A tutor who teaches control programming wants a small hexacopter drone to try her own flight code on. It is flown in classrooms and living rooms, in dry, still air, and rests on the palm of a hand between flights. It carries nothing but its own battery. She will build one a year at most, at a bench with hand tools and access to a small workshop.

She already owns chargers for single 3.7 V lithium cells, with leads that end in BT2.0 connectors, and flies from a laptop or tablet over a Bluetooth serial link. New code goes in by USB cable many times an evening, so the craft must not be taken apart for that. If the link drops, the rotors must stop and the craft must make itself heard, since it tends to end up behind furniture.

Students land it badly. Motors will be worn out or wrecked now and then, and changing one must not need a soldering iron.

| Need | Target or limit |
|---|---|
| Yearly volume | 1 |
| Size over the turning propellers | inside a 190 mm circle |
| Height standing on the floor | 40 mm at most |
| Flying mass, with battery | 60 g at most |
| Payload | none |
| Electrical rating at full throttle | 22 W at 3.7 V nominal |
| Flight on one charge | 0.03 h (108 s) |
| Hard landing | level drop of 0.3 m onto a floor |
| Control distance | 10 m, within one room |
| Lost link | rotors stop, audible signal |
| Worn motor | changed without soldering |
| New code | by USB cable, nothing dismantled |
| Isolating the battery | by hand, without tools |
| Cost of materials and bought parts | €100, with no tooling |

**Design reasoning**

**What 60 g and a 0.3 m drop ask for**

At the mass limit each rotor must hold up 10 g. I aim for about 52 g, or 8.7 g a rotor, because motors this small have little to spare.

A level drop of 0.3 m brings 0.052 × 9.81 × 0.3 = 153 mJ, or 25.5 mJ a foot. If arm, hub and foot together give 3.2 mm, the peak is 2 × 25.5 / 3.2 = 16 N on each foot. That is the load case for the structure.

**Six discs inside 190 mm**

One choice is three arms with two rotors stacked on each. A 15 mm motor with its propeller takes 21 mm of height, so two end to end take 42 mm. That breaks the 40 mm limit before there is any room for a foot. Six rotors in one plane it is, on a regular hexagon with alternate senses.

The circle would allow 60 mm propellers at a radius of about 65 mm. For equal lift, torque grows with diameter, so they need 13 % more of it. I take 53 mm toy-quadcopter propellers at 57 mm radius. Neighbouring discs clear each other by 4 mm, and the whole spans 114 + 53 = 167 mm.

**Lift from a 6 mm motor**

Brushless motors would need six three-phase controllers. A brushed coreless motor needs one transistor, a diode and a stall cut-out, and toy spares are cheap, so cost settles it. The motor is 6 × 15 mm, with the propeller pressed on its 0.8 mm shaft and no gears.

This propeller lifts 15 g for 0.76 mN m. Hover takes 8.7 / 15 × 0.76 = 0.44 mN m, against 0.5 mN m rated. At 60 g it would take 0.51 mN m, just over the rating, so every gram saved counts. With brush friction, hover draws 0.69 A a motor. The motor's two sintered bronze bearings carry the shaft.

**One plate with six arms**

A printed nylon frame needs no tooling either. But nylon is about 13 times less stiff than glass-fibre laminate, so its arms would be 4.7 mm thick for equal stiffness, and about a quarter heavier. I take 2 mm FR4, routed in one piece on the same line as the circuit boards.

The arms are 4.5 mm wide. The parallel part starts 24.6 mm inside the motor axis, so a landing bends it with 16 × 24.6 = 394 N mm. Over a section modulus of 3 mm³ that is 131 MPa, about a third of the laminate's bending strength along the weave. Four of the arms lie 30° off the weave and have less in hand. The hub is a ring, 58 mm outside and 47 mm inside, tied across by an 8 mm bar.

**Holding a motor that will wear out**

Glue would make each motor permanent, and a clamp screw adds mass six times over. Instead the frame's bore is reamed to 6.03 mm and keeps the 6 mm can square. A rubber strip, 1 mm thick in a 0.8 mm gap, wedges it. A turned polyurethane foot is glued under the ring. Its 5.85 mm bore grips the can, its seat sets the height, and its slot lets the leads out toward the arm. A worn motor pulls out upward.

**A cell sized by current**

Hover draws 6 × 0.69 A plus the electronics, about 4.3 A. For 108 s that needs only 129 mAh. Full throttle at 22 W is 6 A, though, and a 25C cell gives that only from 240 mAh upward. So current sets the size: 240 mAh, 7 g, with an 8 A protection board.

The cell slides from the rear into a sintered nylon cradle under the frame, where a latch rises behind it. A strap would save the part but leave the pouch as the lowest thing between the feet. The cradle's floor lies 2.5 mm above the ground and acts as a skid once arms and feet have given way by that much, just short of the 3.2 mm of the worst landing. Its side walls carry that load past the cell to the cross bar. A foam pad stops the cell rattling and yields as the cell swells into the 0.7 mm gap above it.

A latch with a sloped face could let the cell out in a tail-first crash. This one is square, and should let go only when a finger presses down the tab behind it, with the craft held in the hand. The tab ends 30 mm behind the centre, just clear of the ring.

**Modules on two plain boards**

A single assembled board with processor, sensors and radio would be lighter. For one craft, its assembly set-up would eat much of the €100. I use bought modules on two single-sided 1 mm boards, etched and routed.

- The bottom board joins cell, 5 V converter, sensor module, buzzer and controller.
- The controller is an Arduino Nano, lying face down with its USB socket to the rear. A 12 mm bay in the frame takes the 10.6 mm grip of the plug.
- A slide switch on the bottom board, in front of the buzzer, opens the radio's transmit wire for an upload. The radio shares the controller's serial line with the USB socket, so without the switch a socket would have to be pulled off each time.
- The power board above it has six MOSFETs of 14 A, against 1.9 A for a stalled motor.
- The Bluetooth module sits on adhesive foam on top.

Six amps is too much for one 0.64 mm header pin. Two 1 mm copper wires bring the current up, at 6 / 0.785 = 7.6 A/mm² over 10 mm of length. Plus stands beside minus, far from the compass, so that their fields largely cancel.

**Wires under turning blades**

Motor leads run under each arm inside a heat-shrink sleeve and end in a keyed 2 A plug under the hub. Five of the six pigtails rise through an open bay in the bottom board, so they are laid in and not threaded. The radio's four sockets end just outside the front discs, and their wires pass about 4 mm below the blades. The battery lead is pressed into a clip on the cradle, which takes the pull when the BT2.0 plug is parted.

**Building it, and getting back in**

1. Solder MOSFETs and pigtails into the loose power board, then build up the stack.
2. Put the pad and sleeves on the frame, then glue in feet and strips.
3. Push the motors in, plug first, lead their wires through the sleeves and shrink these.
4. Set the stack on two spacers. Two M2 screws hold stack, frame and cradle together.
5. Plug in the motors, fit the radio, check each motor's sense on a bench supply, and only then press on the propellers.
6. Slide the cell in.

The stack comes off again with six plugs and two screws, once the cell is out and the battery lead is unclipped.

**Check against the brief**

- Yearly volume: met. Nothing is tooled.
- Circle: met, 167 mm. Height: met, 31.5 mm, at the top of the upright sensor board.
- Mass: to be weighed. The parts add up to about 54 g and the wires add some 3 g, while the sums above are for 52 g. At 57 g a landing loads each foot 5 % more, and hover takes 9.5 / 15 × 0.76 = 0.48 mN m. That is only 4 % inside the rating, on estimated propeller figures, so a motor's current and heat in hover have to be measured. The limit leaves 3 g for the changes still open, but they must stay within 2 g: hover reaches the rating at 0.5 / 0.76 × 15 × 6 = 59.2 g. Payload: none, as asked.
- Rating: 6 A × 3.7 V = 22 W, to be tested. Cold windings on a fresh cell may draw more.
- Flight time: to be tested. At 57 g hover draws about 4.7 A, and 0.24 Ah lasts 184 s, but the cell's voltage will end the flight earlier.
- Hard landing: to be tested. The two arms along the weave are worked out, for an assumed give of 3.2 mm; the other four, the hub ring and glue joints still have to be.
- Control distance and lost-link behaviour: to be tested. So far only the flight code can stop the rotors and sound the buzzer, and it may hang. A link timer that does both without it has to be worked out.
- Worn motor: met, without soldering, if the spare already has its plug on. But the plug cannot pass the shrunk sleeve, which must be slit, and the glued foot blocks a new tube, so tape replaces it.
- New code: met. The USB socket is free to reach, and the slide switch takes the radio off the serial line. It is moved with the rotors at rest, and back again before a flight. The battery plug is parted before the upload and joined again only after the switch is back. Fresh code starts at once, and with the cell in it could turn the rotors beside the finger while the radio is cut off. The cable feeds the controller meanwhile. Joining the plug still brings the hand under the rear discs just as the rotors get power, so its new place must cure this too.
- Isolation: missed. The battery plug is pulled by hand, but plug and socket lie partly under the two rear discs, so the rotors must be stopped by radio first. Trial code may hang before that, so both must move to where no blade turns over the hand. Behind the craft that is more than 76 mm from the centre. The run of the longer leads has to be worked out, with a support that keeps them out of the blades.
- Resting on a palm: open. The blades are unguarded, and trial code could start them beside the fingers. The tutor must be asked whether parting the battery plug first will do.
- Cost: not costed. The parts must be priced against the €100 before release. Toy spares, ready modules, single-sided boards and a routed frame serve it.

Weak spots that stay open:

- Full thrust is an estimated 77 g at 3.7 V, or 1.35 times the weight of 57 g, and about 1.2 times with warm windings. Climb is modest; flights on a low cell must show whether it suffices.
- Full throttle draws about 1 A a motor, over its 0.8 A rating, so it is for short bursts. Their safe length has to be measured, and the throttle capped to it.
- One stalled motor has no fuse of its own. It can overheat and burn even at hover throttle, where the 1.42 V for its current and the 1.09 V for its 15,100 rpm drive 2.51 V / 1.9 ohm = 1.32 A through it, too near the 1 A of full throttle for a fuse to tell. Each motor needs a cut-out that lets it start but acts before a stall overheats it, whatever the flight code does; tests must prove it.
- The compass still sees some field from the motor current, which has to be measured and corrected for.
- A tail-first crash can still throw the cell out on its leads if it bends the latch's tongue, and a pierced pouch can burn. The latch's square face is meant to let go only under a finger; a crash test must prove it.

**Still open**

The model that follows has none of these changes yet. All hold up its release, and so do the crash test of the cell latch, the pricing of the parts and the tutor's answer about the palm.

- Battery plug: its new place, and the run and support of its leads.
- Motor cut-outs: a circuit that tells a stall from full throttle, and its place on the power board.
- Lost link: the timer and its place.
- Motor diodes and the buzzer's MOSFET: their places on the boards.

design.py (build123d, millimetres) builds the pieces and their assembly, and ends with product, the parts list, where each made piece names the folder of its shop programs. Its other words: bodies: what moves as one, the first standing still; joins: how the copies of a body hold; joints: a tree, each at 0 in the pose drawn; flexible: thin and springy; cables: drawn only; order: each copy with the way it comes from, and how far; show: about six seconds of the product at work; yearly: how many are made in a year; spec: the ratings, loads, sizes and flows of such a product; aside: pushed off its place meanwhile; drives: what moves each axis; tools: tool points with their payload; balances: it walks, flies, swims or balances. Part 1 of 2:

FILE: design.py
"""A palm-sized hexacopter on a one-piece glass-fibre frame. The front (orange propellers) is -y."""
import math

from build123d import *


UP = (Align.CENTER, Align.CENTER, Align.MIN)
DOWN = (Align.CENTER, Align.CENTER, Align.MAX)

# ---------------------------------------------------------------- frame
ROTOR_R = 57  # centre to each shaft, and shaft to shaft
ARMS = 6
FRAME_Z = 10.5  # underside above the floor
FRAME_T = 2
HUB_D = 58
WINDOW_D = 47
ARM_W = 4.5
ARM_ROOT_FILLET = 4
INSIDE_FILLET = 2
RING_D = 10
RING_BORE, RING_LEAD_IN = 6.03, 0.3  # reamed for the 6 mm can, which it keeps square
POCKET_DEPTH, POCKET_ARC, POCKET_CORNER = 0.8, 110, 0.5  # for the wedge strip, on the arm's side of the bore
CROSS_BAR_W = 8  # ties the left arm to the right one, and bears on the cradle's walls
SCREW_X, SCREW_Y = 14.7, 15.3
SCREWS = [(-SCREW_X, -SCREW_Y), (SCREW_X, SCREW_Y)]
SCREW_HOLE, SCREW_L = 2.2, 10
LUG_D = 5.6
USB_BAY_W, USB_BAY_Y, USB_BAY_MOUTH = 12, 22.6, 1.5  # takes the grip of a USB Mini-B plug, 10.6 x 8.5
BRIDGE_W = 4.6  # the ring goes round that bay, under the socket

# ---------------------------------------------------------------- motor (z = 0 is the can's top), its inside
CAN_D, CAN_L, CAN_WALL = 6, 15, 0.3
CAN_TOP, CAN_LEAD_IN = 22, 0.25
SHAFT_D, SHAFT_OUT = 0.8, 4.5
SHAFT_PLAY = 0.04
TUBE_D, TUBE_BORE, TUBE_L, NOSE = 2.2, 1.7, 11, 0.5
BEARING_L = 1.4
MAGNET_D, MAGNET_L = 4, 9
WINDING_D, WINDING_BORE, WINDING_TOP, WINDING_L = 5.1, 4.3, -1, 11.3
COMMUTATOR_D, COMMUTATOR_TOP, COMMUTATOR_DISC, COMMUTATOR_L = 1.6, -11.3, 0.8, 2.6
CAP_T, CAP_SEAT = 0.8, 0.2
BRUSH_Z, BRUSH_T, BRUSH_SET = -13.3, 0.1, 0.03  # drawn free: the commutator bends each leaf aside by its set

# ---------------------------------------------------------------- propeller
PROP_Z = 23.3  # the hub's underside
PROP_HUB_D, PROP_HUB_L = 3.8, 4.7
PROP_BORE = SHAFT_D - 0.02  # pressed on; it comes off at about 20 N, before the motor moves in its seat
BLADE = [  # radius, chord, pitch angle, thickness, height of the chord's middle over the hub's underside
    (0.9, 3.6, 33, 0.8, 2.9), (3, 5.7, 28, 0.7, 2.8), (6, 7.3, 23, 0.6, 2.8), (9, 8.1, 20, 0.55, 2.8), (12, 8.4, 18, 0.5, 2.8),
    (15.5, 8.3, 16, 0.5, 2.9), (19, 7.9, 14, 0.45, 3), (22, 7.2, 12, 0.4, 3.2), (24.3, 6.4, 11, 0.4, 3.3),
    (25.7, 5.2, 10, 0.35, 3.4), (26.4, 3.2, 10, 0.3, 3.4)]
BLADE_CAMBER = 0.05
ROTORS = {  # arm's angle from +x, sense (+1 anticlockwise from above), blade's angle, copy, channel on the power board
    "front left": (240, 1, 66, "Orange propeller CCW-1", 3),
    "left": (180, -1, 27, "Black propeller CW-1", 2),
    "rear left": (120, 1, 7, "Black propeller CCW-1", 5),
    "rear right": (60, -1, 36, "Black propeller CW-2", 4),
    "right": (0, 1, 110, "Black propeller CCW-2", 1),
    "front right": (300, -1, -2, "Orange propeller CW-1", 0)}

# ---------------------------------------------------------------- wedge strip, foot, sleeve, motor plug
STRIP_T, STRIP_W, STRIP_WRAP = 1, 4, 70  # stands proud of the ring as a grip; squeezed by 20 %, it fills 80 % of its pocket
STRIP_R = CAN_D / 2 + POCKET_DEPTH - STRIP_T
FOOT_SIDE = [(2.5, 0), (3.1, 1.3), (2.6, 2.1), (3.85, 3.4), (3, 4.7), (4.25, 6), (3.55, 7.3), (4.25, 8.6), (4.25, FRAME_Z)]  # radius, height
FOOT_BLEND = 0.6
FOOT_BORE, FOOT_LEAD_IN = CAN_D - 0.15, 0.4  # grips the can's lower end
FOOT_SEAT = CAN_TOP - CAN_L  # the can stops here; the foot's rim is glued under the ring
FOOT_INSIDE = [(FOOT_BORE / 2 + FOOT_LEAD_IN, FRAME_Z), (FOOT_BORE / 2, FRAME_Z - FOOT_LEAD_IN), (FOOT_BORE / 2, FOOT_SEAT)]
FOOT_WELL_D, FOOT_WELL_Z = 4, 4  # room for the leads to turn
FOOT_SLOT = 2.4  # the leads leave toward the arm, and their plug passes on edge
SLEEVE_FROM, SLEEVE_L, SLEEVE_WALL, SLEEVE_CROWN = 32, 16, 0.55, 0.5
LEAD_D, LEAD_Y, LEAD_Z = 0.8, 0.42, FRAME_Z - 0.45  # the pair under each arm, 28 AWG
PIGTAIL_D, PIGTAIL_PITCH = 0.7, 0.76  # 28 AWG, thin wall
MOTOR_SOCKET = (5, 4.2, 2.8)  # 1.25 mm wire-to-wire pair under the ring
MOTOR_PLUG = (4.5, 3.2, 1.8)
MOTOR_SOCKET_R, MOTOR_PLUG_IN, MOTOR_PLUG_PITCH = 23, 2.5, 1.25
POLE_SIDE = {"plus": 1, "minus": -1}  # across the arm, the same in every plug and socket: plus is on the left, looking outward
MOTOR_SOCKET_Z = FRAME_Z - MOTOR_SOCKET[2] / 2
PIGTAIL_GIVE = 0.8  # a socket is pushed inward by this much, so that its plug passes the sleeve's end

# ---------------------------------------------------------------- the stack, from the frame up
PITCH, PIN, PIN_HOLE, PIN_TAIL = 2.54, 0.64, 1, 1.7  # 2.54 mm pin headers, their tails clipped
PIN_BEND = 1.5  # from an angled header's bar to the bend of its pins
SPACER_D, SPACER_L, WASHER_T = 4, 1, 0.3
BOARD_T = 1
MODULE_T = 1.6
BOTTOM_Z = FRAME_Z + FRAME_T + SPACER_L
DECK_Z = BOTTOM_Z + BOARD_T
NANO_Z = DECK_Z + PITCH + MODULE_T  # the controller lies face down; this is its back
POWER_Z = NANO_Z + PITCH
POWER_TOP = POWER_Z + BOARD_T

NANO_W, NANO_L, NANO_ROW = 17.8, 43.2, 3 * PITCH  # Arduino Nano: two rows of 15 pins, 15.24 apart
NANO_PINS = {n: (-NANO_ROW, (n - 8) * PITCH) if n <= 15 else (NANO_ROW, (23 - n) * PITCH) for n in range(1, 31)}
SERIAL_PINS, SUPPLY_PINS, GATE_PINS = range(1, 5), range(22, 30), range(6, 16)  # which pins the three strips take
USB_W, USB_L, USB_H, USB_OUT = 7.7, 9.2, 3.9, 1.6  # USB Mini-B socket

BAY_X, BAY_Y = 10.7, 4.6  # open to the rear, so that the motor pigtails are laid in and not threaded
BOTTOM_OUTLINE = [  # x, y, corner radius
    (-22.4, -18.9, 3.2), (-11.9, -18.9, 2.4), (-11.9, -15.8, 0.5), (-10.9, -15.8, 0.49), (-10.9, -21, 1), (-7.3, -21, 0.6), (-7.3, -24.5, 1),
    (11, -24.5, 1), (13.3, -22.3, 1), (13.3, -19.5, 0.6), (16.5, -19.5, 1), (19.5, -15.5, 1), (19.5, 12.9, 1), (17.9, 14.5, 1),
    (17.9, 18.5, 3.1), (BAY_X, 18.5, 3.1), (BAY_X, BAY_Y, 0.6), (4.6, BAY_Y, 1), (4.6, 13.2, 1), (-4.6, 13.2, 0.6), (-4.6, 16, 1), (-14, 16, 1),
    (-18, 12, 1), (-18, 4.2, 0.6), (-22.4, 4.2, 1)]
POWER_OUTLINE = [(-8.9, -19.3, 0.6), (11.2, -19.3, 0.6), (11.2, -14.7, 0.6), (10.7, -14.1, 0.6), (10.7, 19.3, 0.6), (-10.6, 19.3, 0.6), (-10.6, -6, 1), (-8.9, -8.5, 1)]
POST_D, POST_HOLE, POST_L, POST_X, POST_Y = 1, 1.1, 10, 9.7, -17.8
POSTS = {"plus": (POST_X, POST_Y + PITCH), "minus": (POST_X, POST_Y)}  # side by side and far from the compass, so that their fields cancel
BATTERY_HOLES = {pole: (x + PITCH, y) for pole, (x, y) in POSTS.items()}  # the battery lead comes from below, right beside them
WIRE_HOLE = 0.8
BOTTOM_WIRES = {"link rear": (17, 5.2), "link front": (17.9, -9.3), "buzzer gate": (-15.8, 6),
                "radio ground": (10.6, -20.4), "radio receive": (-5.6, -23), "test plus": (15.2, -16),
                "radio transmit": (-20.2, -16.4), "controller receive": (-16.7, -9.7)}
CONVERTER_IN = (-9.6, -17)
BUZZER_GATE = (0.9, 17.9)  # where that wire leaves the power board
BEAD_D, BEAD_H = 1.8, 1  # solder on the posts' and pigtails' ends

CHANNEL_PITCH = 5.5
CHANNELS = [-13 + k * CHANNEL_PITCH for k in range(ARMS)]  # y of each MOSFET
FET_X = 0.9
FET_BODY, FET_SPAN, FET_H, FET_PITCH = (3.9, 4.9), 6, 1.75, 1.27  # SO-8
DRAIN_X, RAIL_X, MOTOR_HOLE_Y = 5.6, 9.1, 1.3  # a motor's minus and plus holes

SENSOR_AT, SENSOR_PINS, SENSOR_L, SENSOR_H = (12.13, -3.8), 8, 21.6, 17  # GY-86
CONVERTER_AT, CONVERTER_PINS, CONVERTER_Y, CONVERTER_L, CONVERTER_H, CONVERTER_T = (-13.7, -8.2), 2, 4.4, 17, 9, 1.2
BUZZER_AT, BUZZER_D, BUZZER_H, BUZZER_PITCH = (-20.5, 0), 10, 7.5, 5
SWITCH_AT, SWITCH_BOX, SWITCH_KNOB, SWITCH_PITCH = (-20.2, -9.7), (3.7, 8.5, 3.5), (1.5, 1.5, 3), 2.5  # opens the radio's transmit wire for an upload

RADIO_PAD, RADIO_PAD_Y = (8, 27, 1), -2  # adhesive foam on the MOSFETs
PAD_CORNER = 1
RADIO_W, RADIO_L, RADIO_Y, WRAP_T = 15.2, 35.7, -3.7, 0.2  # HC-06 on its carrier
RADIO_Z = POWER_TOP + FET_H + RADIO_PAD[2] + WRAP_T
RADIO_MODULE, RADIO_MODULE_Y, RADIO_CHIP_H = (13, 27, 0.8), 3.2, 0.9
RADIO_ROW, RADIO_PINS, RADIO_PIN_OUT = -16.4, 4, 6
JUMPER_W, JUMPER_L, JUMPER_ROOM, JUMPER_CONTACT = 2.5, 14, 1.7, 10  # single 2.54 mm crimp socket
JUMPER_Y, JUMPER_Z = RADIO_Y + RADIO_ROW - PITCH / 2, RADIO_Z - PITCH - PIN_BEND  # the sockets end outside the front discs, and 4 below them

CELL_W, CELL_L, CELL_T, CELL_EDGE = 17, 31.5, 6.5, 1.8
CELL_GUARD, CELL_TERRACE = (15.5, 3.5, 4.5), 0.4  # the protection board is taped on the pouch's sealed terrace
CELL_GAP, CELL_SIDE_PLAY, CELL_END_PLAY = 0.7, 0.5, 0.2  # above, a tenth of its thickness is left for swelling
CELL_Z = FRAME_Z - CELL_GAP - CELL_T
CELL_PAD = (13, CROSS_BAR_W - 1, 1)  # adhesive foam under the cross bar, squeezed by 30 %
CRADLE_WALL, CRADLE_FLOOR, CRADLE_EDGE = 1, 0.8, 1.2  # its floor is the skid of a hard landing, and its walls take that past the cell
CRADLE_X, CRADLE_Y = CELL_W / 2 + CELL_SIDE_PLAY, CELL_L / 2 + CELL_END_PLAY  # inside, from the middle
EAR_D, EAR_T = 5.4, 1.2  # under the two screws' nuts
THUMB_W, THUMB_DEPTH = 10, 7  # the cell is pushed out here
LATCH_W, LATCH_L, LATCH_SLIT = 9, 8, 0.6  # a tongue of the floor, which the passing cell or a finger bends down
BARB_H, BARB_LAND, BARB_RAMP = 1.2, 0.6, 2.4
LATCH_TAB = 14  # from the barb's square face to the tongue's end, which a finger presses down to free the cell
LEAD_CLIP_Y, LEAD_CLIP_L, LEAD_CLIP_H = 4, 5, 4.4  # takes the pull on the battery lead

BATTERY_LEAD_D = 1.4  # 22 AWG silicone wire
BATTERY_AT = (-2.5, 38, 5)  # where plug and socket meet, free between the rear arms
BATTERY_BODY, BATTERY_NOSE, BATTERY_PITCH = (8.5, 6.2, 3.2), (4, 4.8, 2), 2  # BT2.0, each half with its sleeved solder cups
BENCH_AT, BENCH_BOX, BENCH_WALL, BENCH_FLOOR = (14.6, 10), (7.4, 5.75, 7), 0.75, 1.9  # JST XH header B2B-XH-A; takes a bench supply for setting up
BENCH_PITCH, BENCH_PIN_Y = 2.5, -0.5


def row(count, pitch=PITCH):
    """Evenly spaced places about zero."""
    return [(k - (count - 1) / 2) * pitch for k in range(count)]


def middle(pins):
    """The middle of a run of the controller's pins."""
    (x, first), (_, last) = NANO_PINS[pins[0]], NANO_PINS[pins[-1]]
    return x, (first + last) / 2


SENSOR_HOLES = [(SENSOR_AT[0], SENSOR_AT[1] + y) for y in row(SENSOR_PINS)]
CONVERTER_HOLES = [(CONVERTER_AT[0], CONVERTER_AT[1] + y) for y in row(CONVERTER_PINS)]
BUZZER_HOLES = [(BUZZER_AT[0], BUZZER_AT[1] + y) for y in row(2, BUZZER_PITCH)]
SWITCH_HOLES = [(SWITCH_AT[0], SWITCH_AT[1] + y) for y in row(3, SWITCH_PITCH)]
BENCH_HOLES = {pole: (BENCH_AT[0] + side * BENCH_PITCH / 2, BENCH_AT[1] + BENCH_PIN_Y) for pole, side in POLE_SIDE.items()}
MOTOR_HOLES = [{"plus": (RAIL_X, y + MOTOR_HOLE_Y), "minus": (DRAIN_X, y + MOTOR_HOLE_Y)} for y in CHANNELS]
BEADS = [*POSTS.values(), *[at for name, rotor in ROTORS.items() if name != "right" for at in MOTOR_HOLES[rotor[4]].values()]]


# ================================================================ frame and what is cut from sheet and rod
def strip_pocket():
    """A curved slot beside a motor's bore, toward -x; the bore opens its inner side."""
    with BuildSketch() as pocket:
        with BuildLine():
            outer = CenterArc((0, 0), CAN_D / 2 + POCKET_DEPTH, 180 - POCKET_ARC / 2, POCKET_ARC)
            inner = CenterArc((0, 0), CAN_D / 2 - POCKET_DEPTH, 180 - POCKET_ARC / 2, POCKET_ARC)
            Line(outer @ 0, inner @ 0)
            Line(outer @ 1, inner @ 1)
        make_face()
        fillet(pocket.vertices(), POCKET_CORNER)
    return pocket.sketch


def routed_frame():
    """The frame as it leaves the router, before the motors' bores are drilled."""
    def corners(inner, outer):
        """The upright edges between two distances from the centre."""
        return [e for e in frame.edges().filter_by(Axis.Z) if inner < math.hypot(e.center().X, e.center().Y) < outer and abs(e.center().Y) > 1]

    pocket = strip_pocket()
    with BuildPart() as frame:
        with BuildSketch():
            Circle(HUB_D / 2)
            with PolarLocations(ROTOR_R / 2, ARMS):
                Rectangle(ROTOR_R, ARM_W)
            with PolarLocations(ROTOR_R, ARMS):
                Circle(RING_D / 2)
        extrude(amount=FRAME_T)
        fillet(corners(HUB_D / 2 - 0.1, HUB_D / 2 + 0.1), ARM_ROOT_FILLET)
        fillet(corners(ROTOR_R - RING_D / 2, ROTOR_R), INSIDE_FILLET)
        with BuildSketch(), Locations((0, USB_BAY_Y + HUB_D / 4)):
            RectangleRounded(USB_BAY_W, HUB_D / 2, INSIDE_FILLET)
        extrude(amount=FRAME_T, mode=Mode.SUBTRACT)
        fillet(frame.edges().filter_by(Axis.Z).sort_by_distance((0, HUB_D / 2 + USB_BAY_W, 0))[:2], USB_BAY_MOUTH)
        with BuildSketch():
            Circle(WINDOW_D / 2)
            with Locations((0, USB_BAY_Y - BRIDGE_W + HUB_D / 4)):
                RectangleRounded(USB_BAY_W + 2 * BRIDGE_W, HUB_D / 2, INSIDE_FILLET + BRIDGE_W, mode=Mode.SUBTRACT)
            Rectangle(HUB_D, CROSS_BAR_W, mode=Mode.SUBTRACT)
            with Locations(*SCREWS):
                Circle(LUG_D / 2, mode=Mode.SUBTRACT)
        extrude(amount=FRAME_T, mode=Mode.SUBTRACT)
        fillet(corners(WINDOW_D / 2 - 0.01, WINDOW_D / 2 + 0.01), INSIDE_FILLET)
        with BuildSketch(), PolarLocations(ROTOR_R, ARMS):
            add(pocket)
        extrude(amount=FRAME_T, mode=Mode.SUBTRACT)
        with Locations((0, 0, FRAME_T)), Locations(*SCREWS):
            Hole(SCREW_HOLE / 2)
    return frame.part


def make_frame():
    with BuildPart() as frame:
        add(routed_frame())
        with Locations((0, 0, FRAME_T)), PolarLocations(ROTOR_R, ARMS):
            CounterSinkHole(RING_BORE / 2, RING_BORE / 2 + RING_LEAD_IN, counter_sink_angle=90)
    return frame.part


def make_wedge_strip():
    with BuildPart() as strip:
        with BuildSketch(Plane.XZ):
            with Locations((STRIP_R, 0)):
                Rectangle(STRIP_T, STRIP_W, align=Align.MIN)
        revolve(axis=Axis.Z, revolution_arc=STRIP_WRAP)
    return strip.part


def make_foot():
    with BuildPart() as foot:
        with BuildSketch(Plane.XZ):
            with BuildLine():
                FilletPolyline((0, 0), *FOOT_SIDE, radius=FOOT_BLEND)
                Polyline(FOOT_SIDE[-1], *FOOT_INSIDE, (0, FOOT_SEAT), (0, 0))
            make_face()
        revolve(axis=Axis.Z)
        with Locations((0, 0, FRAME_Z)):
            Hole(FOOT_WELL_D / 2, FRAME_Z - FOOT_WELL_Z)
        with Locations((-RING_D / 4, 0, FOOT_WELL_Z)):
            Box(RING_D / 2, FOOT_SLOT, FRAME_Z, align=UP, mode=Mode.SUBTRACT)
    return foot.part


def make_radio_pad():
    with BuildPart() as pad:
        with BuildSketch():
            RectangleRounded(*RADIO_PAD[:2], PAD_CORNER)
        extrude(amount=RADIO_PAD[2])
    return pad.part


def make_cell_pad():
    with BuildPart() as pad:
        with BuildSketch():
            RectangleRounded(*CELL_PAD[:2], PAD_CORNER)
        extrude(amount=CELL_PAD[2])
    return pad.part


def make_cell_cradle():
    """The cell slides in from the rear, against the front wall, and the latch rises behind it; z = 0 is the floor's upper face."""
    top, outer, front, rear = CELL_T + CELL_GAP, CRADLE_X + CRADLE_WALL, -CRADLE_Y - CRADLE_WALL, SCREW_Y + EAR_D / 2
    from_y = (Align.CENTER, Align.MIN, Align.MIN)
    barb = BARB_LAND + BARB_RAMP
    with BuildPart() as cradle:
        with Locations((0, front, -CRADLE_FLOOR)):
            Box(2 * outer, rear - front, top + CRADLE_FLOOR, align=from_y)
        fillet(cradle.edges().filter_by(Axis.Y).group_by(Axis.Z)[0], CRADLE_EDGE)
        with BuildSketch(Plane.XY.offset(top)):
            with Locations(*SCREWS):
                Circle(EAR_D / 2)
            with Locations(*[(x / 2, y) for x, y in SCREWS]):
                Rectangle(SCREW_X, EAR_D)
        extrude(amount=-EAR_T)
        with Locations((0, -CRADLE_Y, 0)):
            Box(2 * CRADLE_X, 2 * rear, top, align=from_y, mode=Mode.SUBTRACT)
        chamfer([e for e in cradle.edges().filter_by(Axis.Z).group_by(Axis.Y)[-1] if abs(e.center().X) < outer], CRADLE_WALL / 2)  # leads the cell in
        with Locations((0, CELL_L / 2, -CRADLE_FLOOR)):
            Box(2 * (outer - CRADLE_EDGE), barb, CRADLE_FLOOR, align=from_y)  # the floor runs on beside the barb and guards it
        with BuildSketch(Plane.XY.offset(-CRADLE_FLOOR)):
            with Locations((0, front)):
                SlotOverall(2 * THUMB_DEPTH, THUMB_W, rotation=90)
            with Locations((0, CRADLE_Y)), GridLocations(LATCH_W + LATCH_SLIT, 0, 2, 1):
                SlotOverall(2 * LATCH_L, LATCH_SLIT, rotation=90)
        extrude(amount=top + CRADLE_FLOOR, mode=Mode.SUBTRACT)
        with BuildSketch(Plane.YZ), Locations((CELL_L / 2, 0)):
            Polygon((0, 0), (barb, 0), (BARB_LAND, BARB_H), (0, BARB_H), align=None)
        extrude(amount=LATCH_W / 2, both=True)
        with Locations((0, CELL_L / 2, -CRADLE_FLOOR)):
            Box(LATCH_W, LATCH_TAB, CRADLE_FLOOR, align=from_y)
        with BuildSketch(Plane.XZ.offset(-LEAD_CLIP_Y)), Locations((CRADLE_X, -CRADLE_FLOOR)):
            slot = BATTERY_LEAD_D - 0.1
            Rectangle(2 * CRADLE_WALL + slot, LEAD_CLIP_H, align=Align.MIN)
            with Locations((CRADLE_WALL, CRADLE_FLOOR)):
                Rectangle(slot, LEAD_CLIP_H, align=Align.MIN, mode=Mode.SUBTRACT)
        extrude(amount=LEAD_CLIP_L / 2, both=True)
        with Locations(*SCREWS):
            Hole(SCREW_HOLE / 2 + 0.1)
    return cradle.part


def make_power_post():
    with BuildPart() as post:
        Cylinder(POST_D / 2, POST_L, align=UP)
    return post.part


def make_sleeve():
    """Heat-shrink tube as it sits on the arm and the two leads below it; z = 0 is the arm's underside."""
    half, belly = ARM_W / 2, 2 * (FRAME_Z - LEAD_Z) + 0.1
    with BuildSketch(Plane.YZ) as bore:
        with BuildLine():
            Line((-half, 0), (-half, FRAME_T))
            ThreePointArc((-half, FRAME_T), (0, FRAME_T + SLEEVE_CROWN), (half, FRAME_T))
            Line((half, FRAME_T), (half, 0))
            ThreePointArc((half, 0), (0, -belly), (-half, 0))
        make_face()
    with BuildPart() as sleeve:
        extrude(offset(bore.sketch, SLEEVE_WALL, mode=Mode.PRIVATE), SLEEVE_L, dir=(1, 0, 0))
        extrude(bore.sketch, SLEEVE_L, dir=(1, 0, 0), mode=Mode.SUBTRACT)
    return sleeve.part


# ================================================================ the two single-sided boards
def board_plan(outline):
    """A board's edge from its corners and their radii."""
    with BuildSketch() as plan:
        Polygon(*[corner[:2] for corner in outline], align=None)
        for x, y, radius in outline:
            fillet(plan.vertices().sort_by_distance((x, y, 0))[0], radius)
    return plan.sketch


def make_bottom_board():
    with BuildPart() as board:
        extrude(board_plan(BOTTOM_OUTLINE), BOARD_T, dir=(0, 0, 1))
        with Locations(*SCREWS):
            Hole(SCREW_HOLE / 2)
        with Locations(*[NANO_PINS[n] for n in (*SERIAL_PINS, *SUPPLY_PINS)], *SENSOR_HOLES, *CONVERTER_HOLES, CONVERTER_IN, *BENCH_HOLES.values()):
            Hole(PIN_HOLE / 2)
        with Locations(*POSTS.values(), *BATTERY_HOLES.values()):
            Hole(POST_HOLE / 2)
        with Locations(*BOTTOM_WIRES.values(), *BUZZER_HOLES, *SWITCH_HOLES):
            Hole(WIRE_HOLE / 2)
    return board.part


def make_power_board():
    with BuildPart() as board:
        extrude(board_plan(POWER_OUTLINE), BOARD_T, dir=(0, 0, 1))
        with Locations(*[NANO_PINS[n] for n in GATE_PINS]):
            Hole(PIN_HOLE / 2)
        with Locations(*POSTS.values()):
            Hole(POST_HOLE / 2)
        with Locations(BUZZER_GATE, *[at for holes in MOTOR_HOLES for at in holes.values()]):
            Hole(WIRE_HOLE / 2)
    return board.part


def make_solder_bead():
    with BuildPart() as bead:
        Cylinder(BEAD_D / 2, BEAD_H, align=UP)
        fillet(bead.edges().group_by(Axis.Z)[-1], 0.75)
        Cylinder(POST_D / 2, (POST_L - POWER_TOP + BOTTOM_Z) / 2, align=UP, mode=Mode.SUBTRACT)  # the end of the post or wire
    return bead.part


def make_mosfet():
    with BuildPart() as fet:
        with Locations((0, 0, 0.2)):
            Box(*FET_BODY, FET_H - 0.2, align=UP)
        chamfer(fet.edges().filter_by(Axis.Y).group_by(Axis.Z)[-1], 0.2)
        with GridLocations(FET_SPAN - 1, FET_PITCH, 2, 4):
            Box(1, 0.4, 0.2, align=UP)
        with GridLocations(FET_BODY[0] + 0.2, FET_PITCH, 2, 4):
            Box(0.3, 0.4, 0.9, align=UP)
    return fet.part


# ================================================================ coreless motor
def tube(outside, bore, top, length):
    with BuildPart() as piece:
        with BuildSketch(Plane.XY.offset(top)):
            Circle(outside / 2)
            Circle(bore / 2, mode=Mode.SUBTRACT)
        extrude(amount=-length)
    return piece.part


def make_motor_can():
    with BuildPart() as can:
        Cylinder(CAN_D / 2, CAN_L, align=DOWN)
        fillet(can.edges().group_by(Axis.Z)[-1], 0.45)
        chamfer(can.edges().group_by(Axis.Z)[0], CAN_LEAD_IN)  # rolled in over the cap
        with Locations((0, 0, -CAN_WALL)):
            Cylinder(CAN_D / 2 - CAN_WALL, CAN_L, align=DOWN, mode=Mode.SUBTRACT)
        Cylinder(TUBE_D / 2 + CAN_WALL, BEARING_L, align=DOWN)  # drawn collar that holds the inner tube
        Hole(TUBE_D / 2)
    return can.part


def make_motor_tube():
    return tube(TUBE_D, TUBE_BORE, NOSE, TUBE_L + NOSE)


def make_motor_magnet():
    return tube(MAGNET_D, TUBE_D, MAGNET_L - TUBE_L, MAGNET_L)


def make_motor_bearing():
    return tube(TUBE_BORE, SHAFT_D + SHAFT_PLAY, 0, BEARING_L)


def make_motor_winding():
    return tube(WINDING_D, WINDING_BORE, WINDING_TOP, WINDING_L)


def make_motor_cap():
    with BuildPart() as cap:
        with Locations((0, 0, -CAN_L)):
            Cylinder(CAN_D / 2 - CAN_WALL, CAP_T, align=UP)
        with Locations((0, 0, CAP_T - CAN_L)):
            Hole(COMMUTATOR_D / 2, CAP_SEAT)  # the shaft's end bears here
    return cap.part


def make_motor_brushes():
    """Two opposed leaves, each on a post that stands on the cap."""
    reach = COMMUTATOR_D / 2 + BRUSH_T / 2 - BRUSH_SET
    with BuildPart() as brushes:
        for side in (1, -1):
            with Locations((side * 1.8, side * reach, CAP_T - CAN_L)):
                Box(0.5, 0.5, BRUSH_Z + 0.3 + CAN_L - CAP_T, align=UP)
            with Locations((side * 0.6, side * reach, BRUSH_Z)):
                Box(2.4, BRUSH_T, 0.5)
    return brushes.part


def make_motor_shaft():
    with BuildPart() as shaft:
        with Locations((0, 0, SHAFT_OUT)):
            Cylinder(SHAFT_D / 2, SHAFT_OUT + CAN_L - CAP_T + CAP_SEAT - 0.03, align=DOWN)
        chamfer(shaft.edges().filter_by(GeomType.CIRCLE), 0.15)
    return shaft.part


def make_motor_commutator():
    with BuildPart() as hub:
        with Locations((0, 0, COMMUTATOR_TOP)):
            Cylinder(WINDING_BORE / 2, COMMUTATOR_DISC, align=DOWN)
            Cylinder(COMMUTATOR_D / 2, COMMUTATOR_L, align=DOWN)
            Hole(SHAFT_D / 2)
    return hub.part


# ================================================================ propellers
def blade_section(radius, chord, angle, thickness, height, sense):
    """A cambered section across a blade that points along +x; its higher edge leads."""
    nose, tail, camber = 0.3 * thickness, 0.2 * thickness, BLADE_CAMBER * chord
    place = Plane.YZ.offset(radius) * Pos(0, height - camber / 2) * Rot(0, 0, sense * angle)
    lead, trail = sense * chord / 2, -sense * chord / 2
    with BuildSketch(place) as section:
        with BuildLine():
            ThreePointArc((lead, nose), (0, camber + thickness / 2), (trail, tail))
            Line((trail, tail), (trail, -tail))
            ThreePointArc((trail, -tail), (0, camber - thickness / 2 - 0.02), (lead, -nose))
            Line((lead, -nose), (lead, nose))
        make_face()
    return section.sketch


def propeller(sense):
    with BuildPart() as blade:
        loft([blade_section(*station, sense) for station in BLADE])
    with BuildPart() as prop:
        Cylinder(PROP_HUB_D / 2, PROP_HUB_L, align=UP)
        fillet(prop.edges().group_by(Axis.Z)[-1], 0.5)
        chamfer(prop.edges().group_by(Axis.Z)[0], 1.4, 0.6)
        with PolarLocations(0, 2):
            add(blade.part)
        Cylinder(PROP_BORE / 2, CAN_TOP + SHAFT_OUT - PROP_Z, align=UP, mode=Mode.SUBTRACT)
        Cone(PROP_BORE / 2 + 0.3, PROP_BORE / 2 - 0.1, 0.4, align=UP, mode=Mode.SUBTRACT)
    return prop.part


def make_propeller_ccw():
    return propeller(1)


def make_propeller_cw():
    return propeller(-1)


# ================================================================ plugs, headers and fasteners
def motor_plug_section(play):
    """The plug seen along x, with the rib that keys it."""
    with BuildSketch(Plane.YZ) as section:
        Rectangle(MOTOR_PLUG[1] + play, MOTOR_PLUG[2] + play)
        with Locations((MOTOR_PLUG[1] / 4, -MOTOR_PLUG[2] / 2)):
            Rectangle(0.6 + play, 0.5 + play)
    return section.sketch


def make_motor_socket():
    """Its mouth is at x = 0 and faces +x."""
    with BuildPart() as socket:
        Box(*MOTOR_SOCKET, align=(Align.MAX, Align.CENTER, Align.CENTER))
        extrude(motor_plug_section(0), MOTOR_PLUG_IN, dir=(-1, 0, 0), mode=Mode.SUBTRACT)
    return socket.part


def make_motor_plug():
    """Its nose is at x = 0."""
    with BuildPart() as plug:
        extrude(motor_plug_section(0.02), MOTOR_PLUG[0], dir=(1, 0, 0))
        chamfer(plug.edges().group_by(Axis.X)[0].filter_by(Axis.Z).group_by(SortBy.LENGTH)[-1], 0.3)
        with Locations((MOTOR_PLUG[0] - 0.3, 0, 0)):
            Box(0.6, MOTOR_SOCKET[1], MOTOR_PLUG[2])  # ears for a fingernail
    return plug.part


def header_bar(count):
    """The bar of a pin header along y, standing on z = 0."""
    with BuildPart() as bar:
        with BuildSketch():
            Rectangle(PITCH, count * PITCH)
            with GridLocations(PITCH, PITCH, 2, count + 1):
                Rectangle(PITCH / 5, PITCH / 5, rotation=45, mode=Mode.SUBTRACT)
            with GridLocations(0, PITCH, 1, count):
                Rectangle(PIN, PIN, mode=Mode.SUBTRACT)
        extrude(amount=PITCH)
    return bar.part


def make_strip_pin():
    """One pin of a straight strip, clipped to pass a thin board at one end and the controller at the other."""
    with BuildPart() as pin:
        with Locations((0, 0, -PIN_TAIL)):
            Box(PIN, PIN, 2 * PIN_TAIL + PITCH + MODULE_T - BOARD_T, align=UP)
        chamfer(pin.edges().filter_by(Plane.XY), 0.15)
    return pin.part


def angled_pins(count, tail, reach):
    """Pins that rise through the bar and turn toward +x."""
    with BuildPart() as pins:
        with Locations(*[(0, y, PITCH + PIN_BEND) for y in row(count)]):
            Box(PIN, PIN, PITCH + PIN_BEND + tail, align=DOWN)
            with Locations((-PIN / 2, 0, 0)):
                Box(reach + PIN / 2, PIN, PIN, align=(Align.MIN, Align.CENTER, Align.CENTER))
        fillet(pins.edges().filter_by(Axis.Y).group_by(Axis.Z)[-1].group_by(Axis.X)[0], 0.5)
    return pins.part


def make_serial_strip_bar():
    return header_bar(len(SERIAL_PINS))


def make_supply_strip_bar():
    return header_bar(len(SUPPLY_PINS))


def make_gate_strip_bar():
    return header_bar(len(GATE_PINS))


def make_jumper_housing():
    """Its mouth is at y = 0; the wire leaves toward -y."""
    along = (Align.CENTER, Align.MAX, Align.CENTER)
    with BuildPart() as housing:
        Box(JUMPER_W, JUMPER_L, JUMPER_W, align=along)
        chamfer(housing.edges().filter_by(Axis.Y), 0.15)
        Box(PIN_HOLE, JUMPER_L, PIN_HOLE, align=along, mode=Mode.SUBTRACT)
        with Locations((0, -0.8, 0)):
            Box(JUMPER_ROOM, JUMPER_L, JUMPER_ROOM, align=along, mode=Mode.SUBTRACT)
        with Locations((0, -1.3, JUMPER_W / 2), (0, -6, JUMPER_W / 2)):
            Box(1.3, 1.6, 1, mode=Mode.SUBTRACT)  # windows at both ends of the latch
    return housing.part


def make_jumper_contact():
    along = (Align.CENTER, Align.MAX, Align.CENTER)
    with BuildPart() as contact:
        with Locations((0, -0.8, 0)):
            Box(JUMPER_ROOM, JUMPER_CONTACT, JUMPER_ROOM, align=along)
            Box(PIN - 0.03, RADIO_PIN_OUT, PIN - 0.03, align=along, mode=Mode.SUBTRACT)
    return contact.part


def make_spacer():
    return tube(SPACER_D, SCREW_HOLE, SPACER_L, SPACER_L)


def make_screw():
    """ISO 7045 M2 x 10."""
    with BuildPart() as screw:
        Cylinder(2, 1.6, align=UP)
        fillet(screw.edges().group_by(Axis.Z)[-1], 0.85)
        Cylinder(1, SCREW_L, align=DOWN)
        chamfer(screw.edges().group_by(Axis.Z)[0], 0.24)
        with Locations((0, 0, 1.6)), PolarLocations(0, 2, angular_range=180):
            Box(2, 0.45, 1, align=DOWN, mode=Mode.SUBTRACT)
    return screw.part


def make_nut():
    """M2 with a nylon insert, as ISO 10511."""
    with BuildPart() as nut:
        Cylinder(2.31, 1.6, align=UP)
        chamfer(nut.edges().filter_by(GeomType.CIRCLE), 0.25)
        with BuildSketch():
            RegularPolygon(2, 6, major_radius=False)
        extrude(amount=1.6, mode=Mode.INTERSECT)
        Cylinder(1.9, 2.2, align=UP)
        chamfer(nut.edges().group_by(Axis.Z)[-1], 0.3)
        Hole(1)
    return nut.part


def make_washer():
    """ISO 7089 M2."""
    return tube(5, SCREW_HOLE, WASHER_T, WASHER_T)


# ================================================================ bought modules
def parts_on(face, parts):
    """Surface-mount packages on a plane, each (u, v, length, width, height)."""
    with BuildPart() as packages:
        for u, v, *size in parts:
            with Locations(face * Pos(u, v)):
                Box(*size, align=UP)
    return packages.part


def make_controller():
    """Face up on z = 0, the USB socket toward +y."""
    with BuildPart() as board:
        Box(NANO_W, NANO_L, MODULE_T, align=UP)
        with Locations(*NANO_PINS.values()):
            Hole(PIN_HOLE / 2)
        with GridLocations(2 * NANO_ROW, 16 * PITCH, 2, 2):
            Hole(0.8)
        with Locations((0, -8 * PITCH + PITCH / 2 + 0.2)), GridLocations(PITCH, PITCH, 3, 2):
            Hole(PIN_HOLE / 2)  # the programming header is left off
    return board.part


def make_controller_chips():
    with BuildPart() as chips:
        with Locations(Location((0, 5, MODULE_T), 45)):
            Box(7, 7, 1.1, align=UP)  # ATmega328P
        add(parts_on(Plane.XY.offset(MODULE_T), [(0, -5, 6, 3.6, 2), (3.5, -1.4, 3.2, 1.3, 0.9), *[(x, -11, 1.25, 2, 0.8) for x in row(4)]]))  # reset, resonator, lamps
        add(parts_on(Plane.XY.rotated((0, 180, 0)), [(0, 7, 5.3, 10.2, 1.8), (0, -11, 6.5, 3.5, 1.6), (0, -4, 3.2, 1.6, 1.6), (0, 16.5, 2.7, 1.6, 1.1)]))  # USB bridge, regulator
    return chips.part


def make_controller_usb():
    with BuildPart() as usb:
        with BuildSketch(Plane.XZ.offset(-NANO_L / 2 - USB_OUT)):
            with Locations((0, MODULE_T + USB_H / 2)):
                shell = Rectangle(USB_W, USB_H)
            chamfer(shell.vertices().group_by(Axis.Y)[0], 0.6)
        extrude(amount=USB_L)
        with Locations((0, NANO_L / 2 + USB_OUT, MODULE_T + USB_H / 2 + 0.1)):
            Box(6.9, 12, 3, mode=Mode.SUBTRACT)
            Box(5, 6, 1, align=(Align.CENTER, Align.MAX, Align.CENTER))
    return usb.part


def upright_board(length, height, thickness, pins, y=0):
    """A module's board on edge beside its angled header; the origin is the middle of the header's foot."""
    with BuildPart() as board:
        with BuildSketch(Plane.YZ.offset(PITCH / 2)):
            with Locations((y, height / 2)):
                RectangleRounded(length, height, 0.8)
            with Locations(*[(at, PITCH + PIN_BEND) for at in row(pins)]):
                Circle(PIN_HOLE / 2, mode=Mode.SUBTRACT)
        extrude(amount=thickness)
    return board.part


def make_sensor_board():
    with BuildPart() as board:
        add(upright_board(SENSOR_L, SENSOR_H, MODULE_T, SENSOR_PINS))
        with Locations(Plane.YZ), Locations(*[(y, SENSOR_H - 2.5) for y in row(2, SENSOR_L - 5)]):
            Hole(1.5)
    return board.part


def make_sensor_chips():
    """Gyroscope and accelerometer, magnetometer, regulator, level shifter."""
    return parts_on(Plane.YZ.offset(PITCH / 2 + MODULE_T), [(0, 9, 4, 4, 0.9), (6.5, 9, 3, 3, 0.9), (-6.5, 7.5, 2.9, 1.6, 1.1), (3.8, 14, 2, 1.25, 0.9)])


def make_sensor_barometer():
    return parts_on(Plane.YZ.offset(PITCH / 2 + MODULE_T), [(-1.5, 14.3, 5, 3, 1)])


def make_sensor_capacitors():
    return parts_on(Plane.YZ.offset(PITCH / 2 + MODULE_T), [(-7, 10.6, 3.2, 1.6, 1.6), *[(y, 6, 1.6, 0.8, 0.8) for y in (-2.5, 0, 2.5, 5, 7.5)]])


def make_sensor_bar():
    return header_bar(SENSOR_PINS)


def make_sensor_pins():
    return angled_pins(SENSOR_PINS, PIN_TAIL, PITCH / 2 + MODULE_T + 0.7)


def make_converter_board():
    return upright_board(CONVERTER_L, CONVERTER_H, CONVERTER_T, CONVERTER_PINS, CONVERTER_Y)


CONVERTER_FACE = Plane((PITCH / 2, 0, 0), x_dir=(0, 1, 0), z_dir=(-1, 0, 0))  # its v runs downward


def make_converter_chips():
    """Inductor, switcher, diode."""
    return parts_on(CONVERTER_FACE, [(5.3, -3, 4, 4, 2), (4.5, -7.2, 2.9, 1.6, 1.1), (0, -7.2, 2.7, 1.6, 1)])


def make_converter_capacitors():
    return parts_on(CONVERTER_FACE, [(9.8, -6.8, 3.5, 2.8, 1.9), (9.8, -2.6, 3.5, 2.8, 1.9)])


def make_converter_bar():
    return header_bar(CONVERTER_PINS)


def make_converter_pins():
    return angled_pins(CONVERTER_PINS, PIN_TAIL, PITCH / 2 + CONVERTER_T + 0.4)


def make_buzzer():
    with BuildPart() as buzzer:
        Cylinder(BUZZER_D / 2, BUZZER_H, align=UP)
        fillet(buzzer.edges().group_by(Axis.Z)[-1], 0.3)
        with Locations((0, 0, BUZZER_H)):
            Hole(1, 2)  # sound hole
        with GridLocations(0, BUZZER_PITCH, 1, 2):
            Cylinder(0.3, PIN_TAIL, align=DOWN)
    return buzzer.part


def make_upload_switch():
    """Its knob slides along y; toward the front it joins the middle pin to the front one, and the radio is on."""
    with BuildPart() as switch:
        Box(*SWITCH_BOX, align=UP)
        with Locations((0, -1, SWITCH_BOX[2])):
            Box(*SWITCH_KNOB, align=UP)
        with Locations(*[(0, y, 0) for y in row(3, SWITCH_PITCH)]):
            Box(0.5, 0.5, PIN_TAIL, align=DOWN)
    return switch.part


def make_radio_carrier():
    with BuildPart() as carrier:
        with BuildSketch():
            RectangleRounded(RADIO_W, RADIO_L, 0.8)
            with Locations(*[(x, RADIO_ROW) for x in row(RADIO_PINS)]):
                Circle(PIN_HOLE / 2, mode=Mode.SUBTRACT)
        extrude(amount=MODULE_T)
    return carrier.part


def make_radio_module():
    return parts_on(Plane.XY.offset(MODULE_T), [(0, RADIO_MODULE_Y, *RADIO_MODULE)])


def make_radio_chips():
    """Transceiver, flash memory, crystal, balun and the carrier's lamp and diode."""
    with BuildPart() as chips:
        add(parts_on(Plane.XY.offset(MODULE_T + RADIO_MODULE[2]), [(0.3, 3.6, 7.6, 8, RADIO_CHIP_H), (0.3, -4.2, 7.6, 6, RADIO_CHIP_H), (-4.5, 0, 1.4, 3.2, 0.7), (-2, 10, 2, 1.25, 0.7)]))
        add(parts_on(Plane.XY.offset(MODULE_T), [(1.2, -12.6, 2.7, 1.6, 1), (-4, -13, 1.6, 0.8, 0.7), (5, -13, 1.6, 0.8, 0.7)]))
    return chips.part


def make_radio_antenna():
    """The meandered antenna at the rear and the module's edge pads."""
    wide, long, high = RADIO_MODULE
    with BuildPart() as gold:
        with BuildSketch(Plane.XY.offset(MODULE_T + high)), Locations((0, RADIO_MODULE_Y)):
            with Locations((0, long / 2 - 2.3)):
                with GridLocations(1.1, 0, 10, 1):
                    Rectangle(0.5, 3.4)
                with Locations((0, 1.45)), GridLocations(2.2, 0, 5, 1):
                    Rectangle(1.6, 0.5)
                with Locations((0, -1.45)), GridLocations(2.2, 0, 4, 1):
                    Rectangle(1.6, 0.5)
            with Locations((0, -2.4)), GridLocations(wide - 1, 1.5, 2, 13):
                Rectangle(1, 0.9)
            with Locations((0, 0.5 - long / 2)), GridLocations(1.5, 0, 8, 1):
                Rectangle(0.9, 1)
        extrude(amount=0.1)
    return gold.part


def make_radio_wrap():
    half, top = RADIO_W / 2, MODULE_T + RADIO_MODULE[2] + RADIO_CHIP_H
    with BuildSketch(Plane.XZ) as bore:
        Polygon((-half, 0), (half, 0), (half, MODULE_T + 0.5), (half - 3, top), (3 - half, top), (-half, MODULE_T + 0.5), align=None)
    with BuildPart() as wrap:
        extrude(offset(bore.sketch, WRAP_T, mode=Mode.PRIVATE), RADIO_L / 2, both=True)
        extrude(bore.sketch, RADIO_L / 2, both=True, mode=Mode.SUBTRACT)
        with Locations((0, RADIO_ROW + PITCH / 2 + 0.1, 0)):
            Box(RADIO_PINS * PITCH + 0.6, 4, 4 * top, align=(Align.CENTER, Align.MAX, Align.CENTER), mode=Mode.SUBTRACT)  # cut away round the header and its solder
    return wrap.part


def make_radio_bar():
    return header_bar(RADIO_PINS)


def make_radio_pins():
    """The bar sits under the carrier; the tails are soldered on top."""
    with BuildPart() as pins:
        add(angled_pins(RADIO_PINS, MODULE_T + 0.8, PITCH / 2 + RADIO_PIN_OUT))
        with Locations(*[(0, y, -MODULE_T) for y in row(RADIO_PINS)]):
            Cone(PIN * 0.75, BEAD_D / 2, 0.7, align=DOWN)
    return pins.part


def make_radio_passives():
    """Capacitors and resistors: a row behind the header, a row under the antenna, and some beside the chips."""
    with BuildPart() as passives:
        add(parts_on(Plane.XY.offset(MODULE_T), [(x, -14.4, 1.6, 0.8, 0.6) for x in (-2.2, 1.8, 4.4)]))
        add(parts_on(Plane.XY.offset(MODULE_T + RADIO_MODULE[2]), [*[(x, 10, 0.5, 1, 0.5) for x in (-4.6, -3.7, 3.6, 4.6)], (0.8, 8.6, 1.6, 0.8, 0.5),
                                                                   *[(-4.5, y, 1, 0.5, 0.4) for y in (-7, -5.5, -4, 3, 4.5, 6)]]))
    return passives.part


# ================================================================ cell and its connectors
def make_cell():
    with BuildPart() as cell:
        with Locations((0, -CELL_GUARD[1] / 2, 0)):
            Box(CELL_W, CELL_L - CELL_GUARD[1], CELL_T, align=UP)
        fillet(cell.edges().filter_by(Axis.Y), CELL_EDGE)
        fillet(cell.faces().sort_by(Axis.Y)[0].edges(), 0.7)
        with Locations((0, (CELL_L - CELL_GUARD[1]) / 2, 0)):
            Box(CELL_W - 2 * CELL_EDGE, CELL_GUARD[1], CELL_TERRACE, align=UP)
    return cell.part


def make_cell_guard():
    """The protection board under its tape."""
    with BuildPart() as guard:
        with Locations((0, (CELL_L - CELL_GUARD[1]) / 2, CELL_TERRACE)):
            Box(*CELL_GUARD, align=UP)
        fillet(guard.edges().filter_by(Axis.Y), 0.5)
    return guard.part


def battery_section(width, height):
    """Seen along x: two corners are cut off as the key."""
    with BuildSketch(Plane.YZ) as section:
        Rectangle(width, height)
        chamfer(section.vertices().group_by(Axis.Y)[-1], height / 4)
    return section.sketch


def battery_body(way):
    """One half of the connector, from x = 0 to that side, with grooves for finger and thumb."""
    length, width, height = BATTERY_BODY
    with BuildPart() as body:
        extrude(battery_section(width, height), length, dir=(way, 0, 0))
        with Locations(*[(way * (length - 2.5) + x, 0, z) for x in row(3, 1.2) for z in row(2, height)]):
            Box(0.5, width, 0.5, mode=Mode.SUBTRACT)
    return body.part


def make_battery_socket():
    """Its mouth is at x = 0 and faces -x."""
    length, width, height = BATTERY_NOSE
    with BuildPart() as socket:
        add(battery_body(1))
        extrude(battery_section(width, height), length + 0.3, dir=(1, 0, 0), mode=Mode.SUBTRACT)
    return socket.part


def make_battery_plug():
    """Its shoulder is at x = 0."""
    length, width, height = BATTERY_NOSE
    with BuildPart() as plug:
        add(battery_body(-1))
        extrude(battery_section(width + 0.02, height + 0.02), length, dir=(1, 0, 0))
        chamfer(plug.edges().group_by(Axis.X)[-1], 0.3)
    return plug.part


def make_bench_socket():
    width, depth, height = BENCH_BOX
    with BuildPart() as socket:
        Box(*BENCH_BOX, align=UP)
        with Locations((0, 0, BENCH_FLOOR)):
            Box(width - 2 * BENCH_WALL, depth - 2 * BENCH_WALL, height, align=UP, mode=Mode.SUBTRACT)
        with Locations(*[(x, -depth / 2, height / 2) for x in row(2, BENCH_PITCH)]):
            Box(1.5, 2 * BENCH_WALL, height, align=UP, mode=Mode.SUBTRACT)  # the plug's two keys run here
        with Locations(*[(x, BENCH_PIN_Y, -PIN_TAIL) for x in row(2, BENCH_PITCH)]):
            Box(PIN, PIN, PIN_TAIL + height - 1, align=UP)
    return socket.part


# ================================================================ wiring
def on_arm(angle, radius, across=0, z=0):
    """A point given along and across an arm."""
    return Vector(radius, across, z).rotate(Axis.Z, angle)


def wire(d, colour, corners, bend=None):
    """A wire along straight runs between its corners, which are rounded to the bend radius."""
    corners = [Vector(c) for c in corners]
    runs = [(b - a).normalized() for a, b in zip(corners, corners[1:])]
    backs = [0, *[(bend or 3.3 * d) * math.tan(math.radians(u.get_angle(v)) / 2) for u, v in zip(runs, runs[1:])], 0]
    points = []
    for k, run in enumerate(runs):
        spare = (corners[k + 1] - corners[k]).length - backs[k] - backs[k + 1]
        start, end = corners[k] + run * backs[k], corners[k + 1] - run * backs[k + 1]
        if spare > d:
            points += [(start, run), (end, run)]
        else:
            points.append((start if k == 0 else end if k == len(runs) - 1 else (start + end) / 2, run))
    return {"d": d, "finish": f"{colour} plastic", "through": [["frame", list(at), list(way)] for at, way in points]}


def lead_colour(sense, pole):
    """A motor turns in its own sense with red or white on plus."""
    return {(1, "plus"): "white", (1, "minus"): "black", (-1, "plus"): "red", (-1, "minus"): "blue"}[sense, pole]

def motor_lead(angle, sense, pole):
    """From the motor's cap through the foot's slot and the sleeve to its plug."""
    low, pin = FOOT_WELL_Z + LEAD_D / 2, MOTOR_PLUG_PITCH / 2
    plug_end = MOTOR_SOCKET_R + MOTOR_SOCKET[0] - MOTOR_PLUG_IN + MOTOR_PLUG[0]
    way = [(ROTOR_R + 1, LEAD_Y, FOOT_SEAT), (ROTOR_R + 1, LEAD_Y, low), (ROTOR_R - 4, LEAD_Y, low), (ROTOR_R - 7.3, LEAD_Y, LEAD_Z),
           (SLEEVE_FROM - 0.4, LEAD_Y, LEAD_Z), (plug_end, pin, MOTOR_SOCKET_Z + 0.4)]
    return wire(LEAD_D, lead_colour(sense, pole), [on_arm(angle, r, POLE_SIDE[pole] * y, z) for r, y, z in way], 3.2 * LEAD_D)


def into_socket(angle, pole):
    """The last run of a pigtail's wire, from the socket backward."""
    return [on_arm(angle, r, POLE_SIDE[pole] * MOTOR_PLUG_PITCH / 2, MOTOR_SOCKET_Z) for r in (MOTOR_SOCKET_R, MOTOR_SOCKET_R - 1.5)]


def beside_middle(corners, offset):
    """The corners of one wire of a pair, which starts at that offset from the pair's middle line and follows it without a twist."""
    corners, places = [Vector(c) for c in corners], []
    for a, b, c in zip(corners, corners[1:], corners[2:]):
        run = (b - a).normalized()
        mitre = (run + (c - b).normalized()).normalized()
        places.append(b + offset - run * (offset.dot(mitre) / run.dot(mitre)))
        offset -= mitre * (2 * offset.dot(mitre))
    return places


PIGTAIL_WAYS = {  # corners of a pair's middle line, then the last corner of each wire
    "front right": ([(10.8, -16.4, 8.8), (11, 6.1, 9.7), (9.5, 6.4, 15.1), (10.1, -8.6, 15.9)], {"plus": (10.1, -10.9, 18.8), "minus": (9.5, -12.2, 19.5)}),
    "left": ([(-16.1, 1, 8.3), (-13, 7.6, 11.8), (9.3, 7.6, 11.3), (9.7, 7.2, 17.4)], {"plus": (10.7, 0.3, 18), "minus": (9.8, -1, 18.9)}),
    "front left": ([(-10.9, -15.5, 7.1), (-11.5, 3.2, 8.4), (-11.5, 9.9, 11.4), (10, 9.1, 11.6), (9.7, 9.3, 17.1)], {"plus": (10.6, 6.2, 18.9), "minus": (9.7, 4.4, 19.3)}),
    "rear right": ([(11.2, 16.6, 8.2), (11.7, 9.5, 8.4), (9.6, 10.9, 14)], {"plus": (9.6, 11.3, 18.5), "minus": (9.9, 10, 19.3)}),
    "rear left": ([(-11.8, 12.5, 11.4), (9.8, 14, 11.4), (9.8, 14, 16)], {"plus": (9.7, 14.9, 19), "minus": (9.9, 15.8, 19.3)})}


def pigtail(name, pole):
    """From a motor's socket beside or over the cradle, up through the bottom board's bay and along the controller's edge, to the underside of its channel."""
    angle, sense, _, _, channel = ROTORS[name]
    way, last = PIGTAIL_WAYS[name]
    socket = [on_arm(angle, r, 0, MOTOR_SOCKET_Z) for r in (MOTOR_SOCKET_R, MOTOR_SOCKET_R - 1.5)]
    pair = beside_middle([*socket, *way, (Vector(last["plus"]) + Vector(last["minus"])) / 2], on_arm(angle, 0, POLE_SIDE[pole] * PIGTAIL_PITCH / 2))
    return wire(PIGTAIL_D, lead_colour(sense, pole), [*into_socket(angle, pole), *pair[1:], last[pole], (*MOTOR_HOLES[channel][pole], POWER_Z)])


def battery_leads(pole, colour):
    """From the bottom board along the cradle and through its clip to the socket, and from the cell to its plug."""
    side, (x, y, z) = POLE_SIDE[pole], BATTERY_AT
    hole, end_y = BATTERY_HOLES[pole], y + side * BATTERY_PITCH / 2
    wall, height = CRADLE_X + CRADLE_WALL + BATTERY_LEAD_D / 2, CELL_Z + BATTERY_LEAD_D * (1 + side / 2)
    tab = -5 - side * BATTERY_PITCH / 2
    return [wire(BATTERY_LEAD_D, colour, [(*hole, BOTTOM_Z), (*hole, height), (wall, -3, height), (wall, end_y, height), (x + BATTERY_BODY[0], end_y, z)]),
            wire(BATTERY_LEAD_D, colour, [(tab, CELL_L / 2, CELL_Z + 3), (tab, 20.5 - side / 2, CELL_Z + 3), (-17 - side, 29.5 - side / 2, z), (-17 - side, end_y, z), (x - BATTERY_BODY[0], end_y, z)])]


def harness():
    sockets = [(x, JUMPER_Y - 0.8 - JUMPER_CONTACT, JUMPER_Z) for x in row(RADIO_PINS)]
    green, yellow, dark, red = row(RADIO_PINS)
    right = MOTOR_HOLES[ROTORS["right"][4]]
    right_socket = {pole: [(r, POLE_SIDE[pole] * MOTOR_PLUG_PITCH / 2, MOTOR_SOCKET_Z) for r in (turn, MOTOR_SOCKET_R)] for pole, turn in (("plus", 13.5), ("minus", 18))}
    pin_z = NANO_Z + 0.7
    converter_x = CONVERTER_AT[0] + PITCH / 2
    return [
        # motors
        *[motor_lead(angle, sense, pole) for angle, sense, *_ in ROTORS.values() for pole in POLE_SIDE],
        *[pigtail(name, pole) for name in PIGTAIL_WAYS for pole in POLE_SIDE],
        wire(1, "white", [(*right["plus"], POWER_TOP + 0.2), (9.4, -8, 24.6), (12, -16, 27), (23.6, -15.6, 22.5), (21.7, -8.6, 15.5), (16.5, -6.2, 8), *right_socket["plus"]]),
        wire(1, "grey", [(*right["minus"], POWER_TOP + 0.2), (8.4, -8.4, 23.8), (11.8, -16.5, 25.1), (22.5, -16.2, 20), (22, -9.8, 14.8), (18, -8, 8), *right_socket["minus"]]),
        # radio: receive, transmit, ground, 5 V
        wire(1.3, "#1f9c7c", [sockets[0], (green, -48.5, JUMPER_Z), (-3.2, -48.5, 11), (-4, -37, 11), (-5.6, -27, 20), (*BOTTOM_WIRES["radio receive"], DECK_Z)], 5),
        wire(1.3, "#e3d777", [sockets[1], (yellow, -48.5, JUMPER_Z), (-1.7, -48.5, 11), (-1.7, -35, 11), (-20.2, -20, 19.8), (*BOTTOM_WIRES["radio transmit"], DECK_Z)], 5),
        wire(1, "#e3d777", [(NANO_PINS[2][0] - PIN / 2, NANO_PINS[2][1], pin_z), (-16.6, -11.4, 19.6), (*BOTTOM_WIRES["controller receive"], DECK_Z)]),
        wire(1.2, "dark grey", [sockets[2], (dark, -41, JUMPER_Z), (-0.7, -41, 13), (-0.5, -33, 13), (10.5, -24.5, 18.6), (*BOTTOM_WIRES["radio ground"], DECK_Z)]),
        wire(1.3, "red", [sockets[3], (red, -44.5, JUMPER_Z), (1.5, -44.5, 13), (0, -34, 14.5), (12.6, -25.5, 17), (SENSOR_HOLES[0][0], SENSOR_HOLES[0][1] - PIN / 2, DECK_Z + 3.5)]),
        # buzzer's gate, converter's input, bench socket's plus
        wire(1, "white", [(*BUZZER_GATE, POWER_TOP), (-6, 17.3, 28), (-13.5, 11.5, 28), (-16, 5.5, 22), (*BOTTOM_WIRES["buzzer gate"], DECK_Z)], 6),
        wire(1.1, "red", [(*CONVERTER_IN, DECK_Z), (*CONVERTER_IN, 23.3), (-10, -2, 24), (-11.6, 2.6, 24.3), (converter_x + 0.3, 4.3, 23.8)]),
        wire(1.3, "red", [(*BOTTOM_WIRES["link rear"], DECK_Z), (19.6, 1, 17.3), (21.2, -6, 17.3), (*BOTTOM_WIRES["link front"], DECK_Z)]),
        # cell to its plug, socket to the board
        *battery_leads("plus", "red"), *battery_leads("minus", "black")]


# ================================================================ assembly
if __name__ == "__main__":
    arms = [Rot(0, 0, angle) for angle, *_ in ROTORS.values()]
    motors = [arm * Pos(ROTOR_R, 0, CAN_TOP) for arm in arms]
    hubs = {name: Pos(on_arm(angle, ROTOR_R, 0, PROP_Z)) * Rot(0, 0, blade) for name, (angle, _, blade, *_) in ROTORS.items()}
    nano = Pos(0, 0, NANO_Z) * Rot(0, 180, 0)
    serial, supply = Pos(*middle(SERIAL_PINS), DECK_Z), Pos(*middle(SUPPLY_PINS), DECK_Z)
    gates = Pos(*middle(GATE_PINS), POWER_Z) * Rot(0, 180, 0)
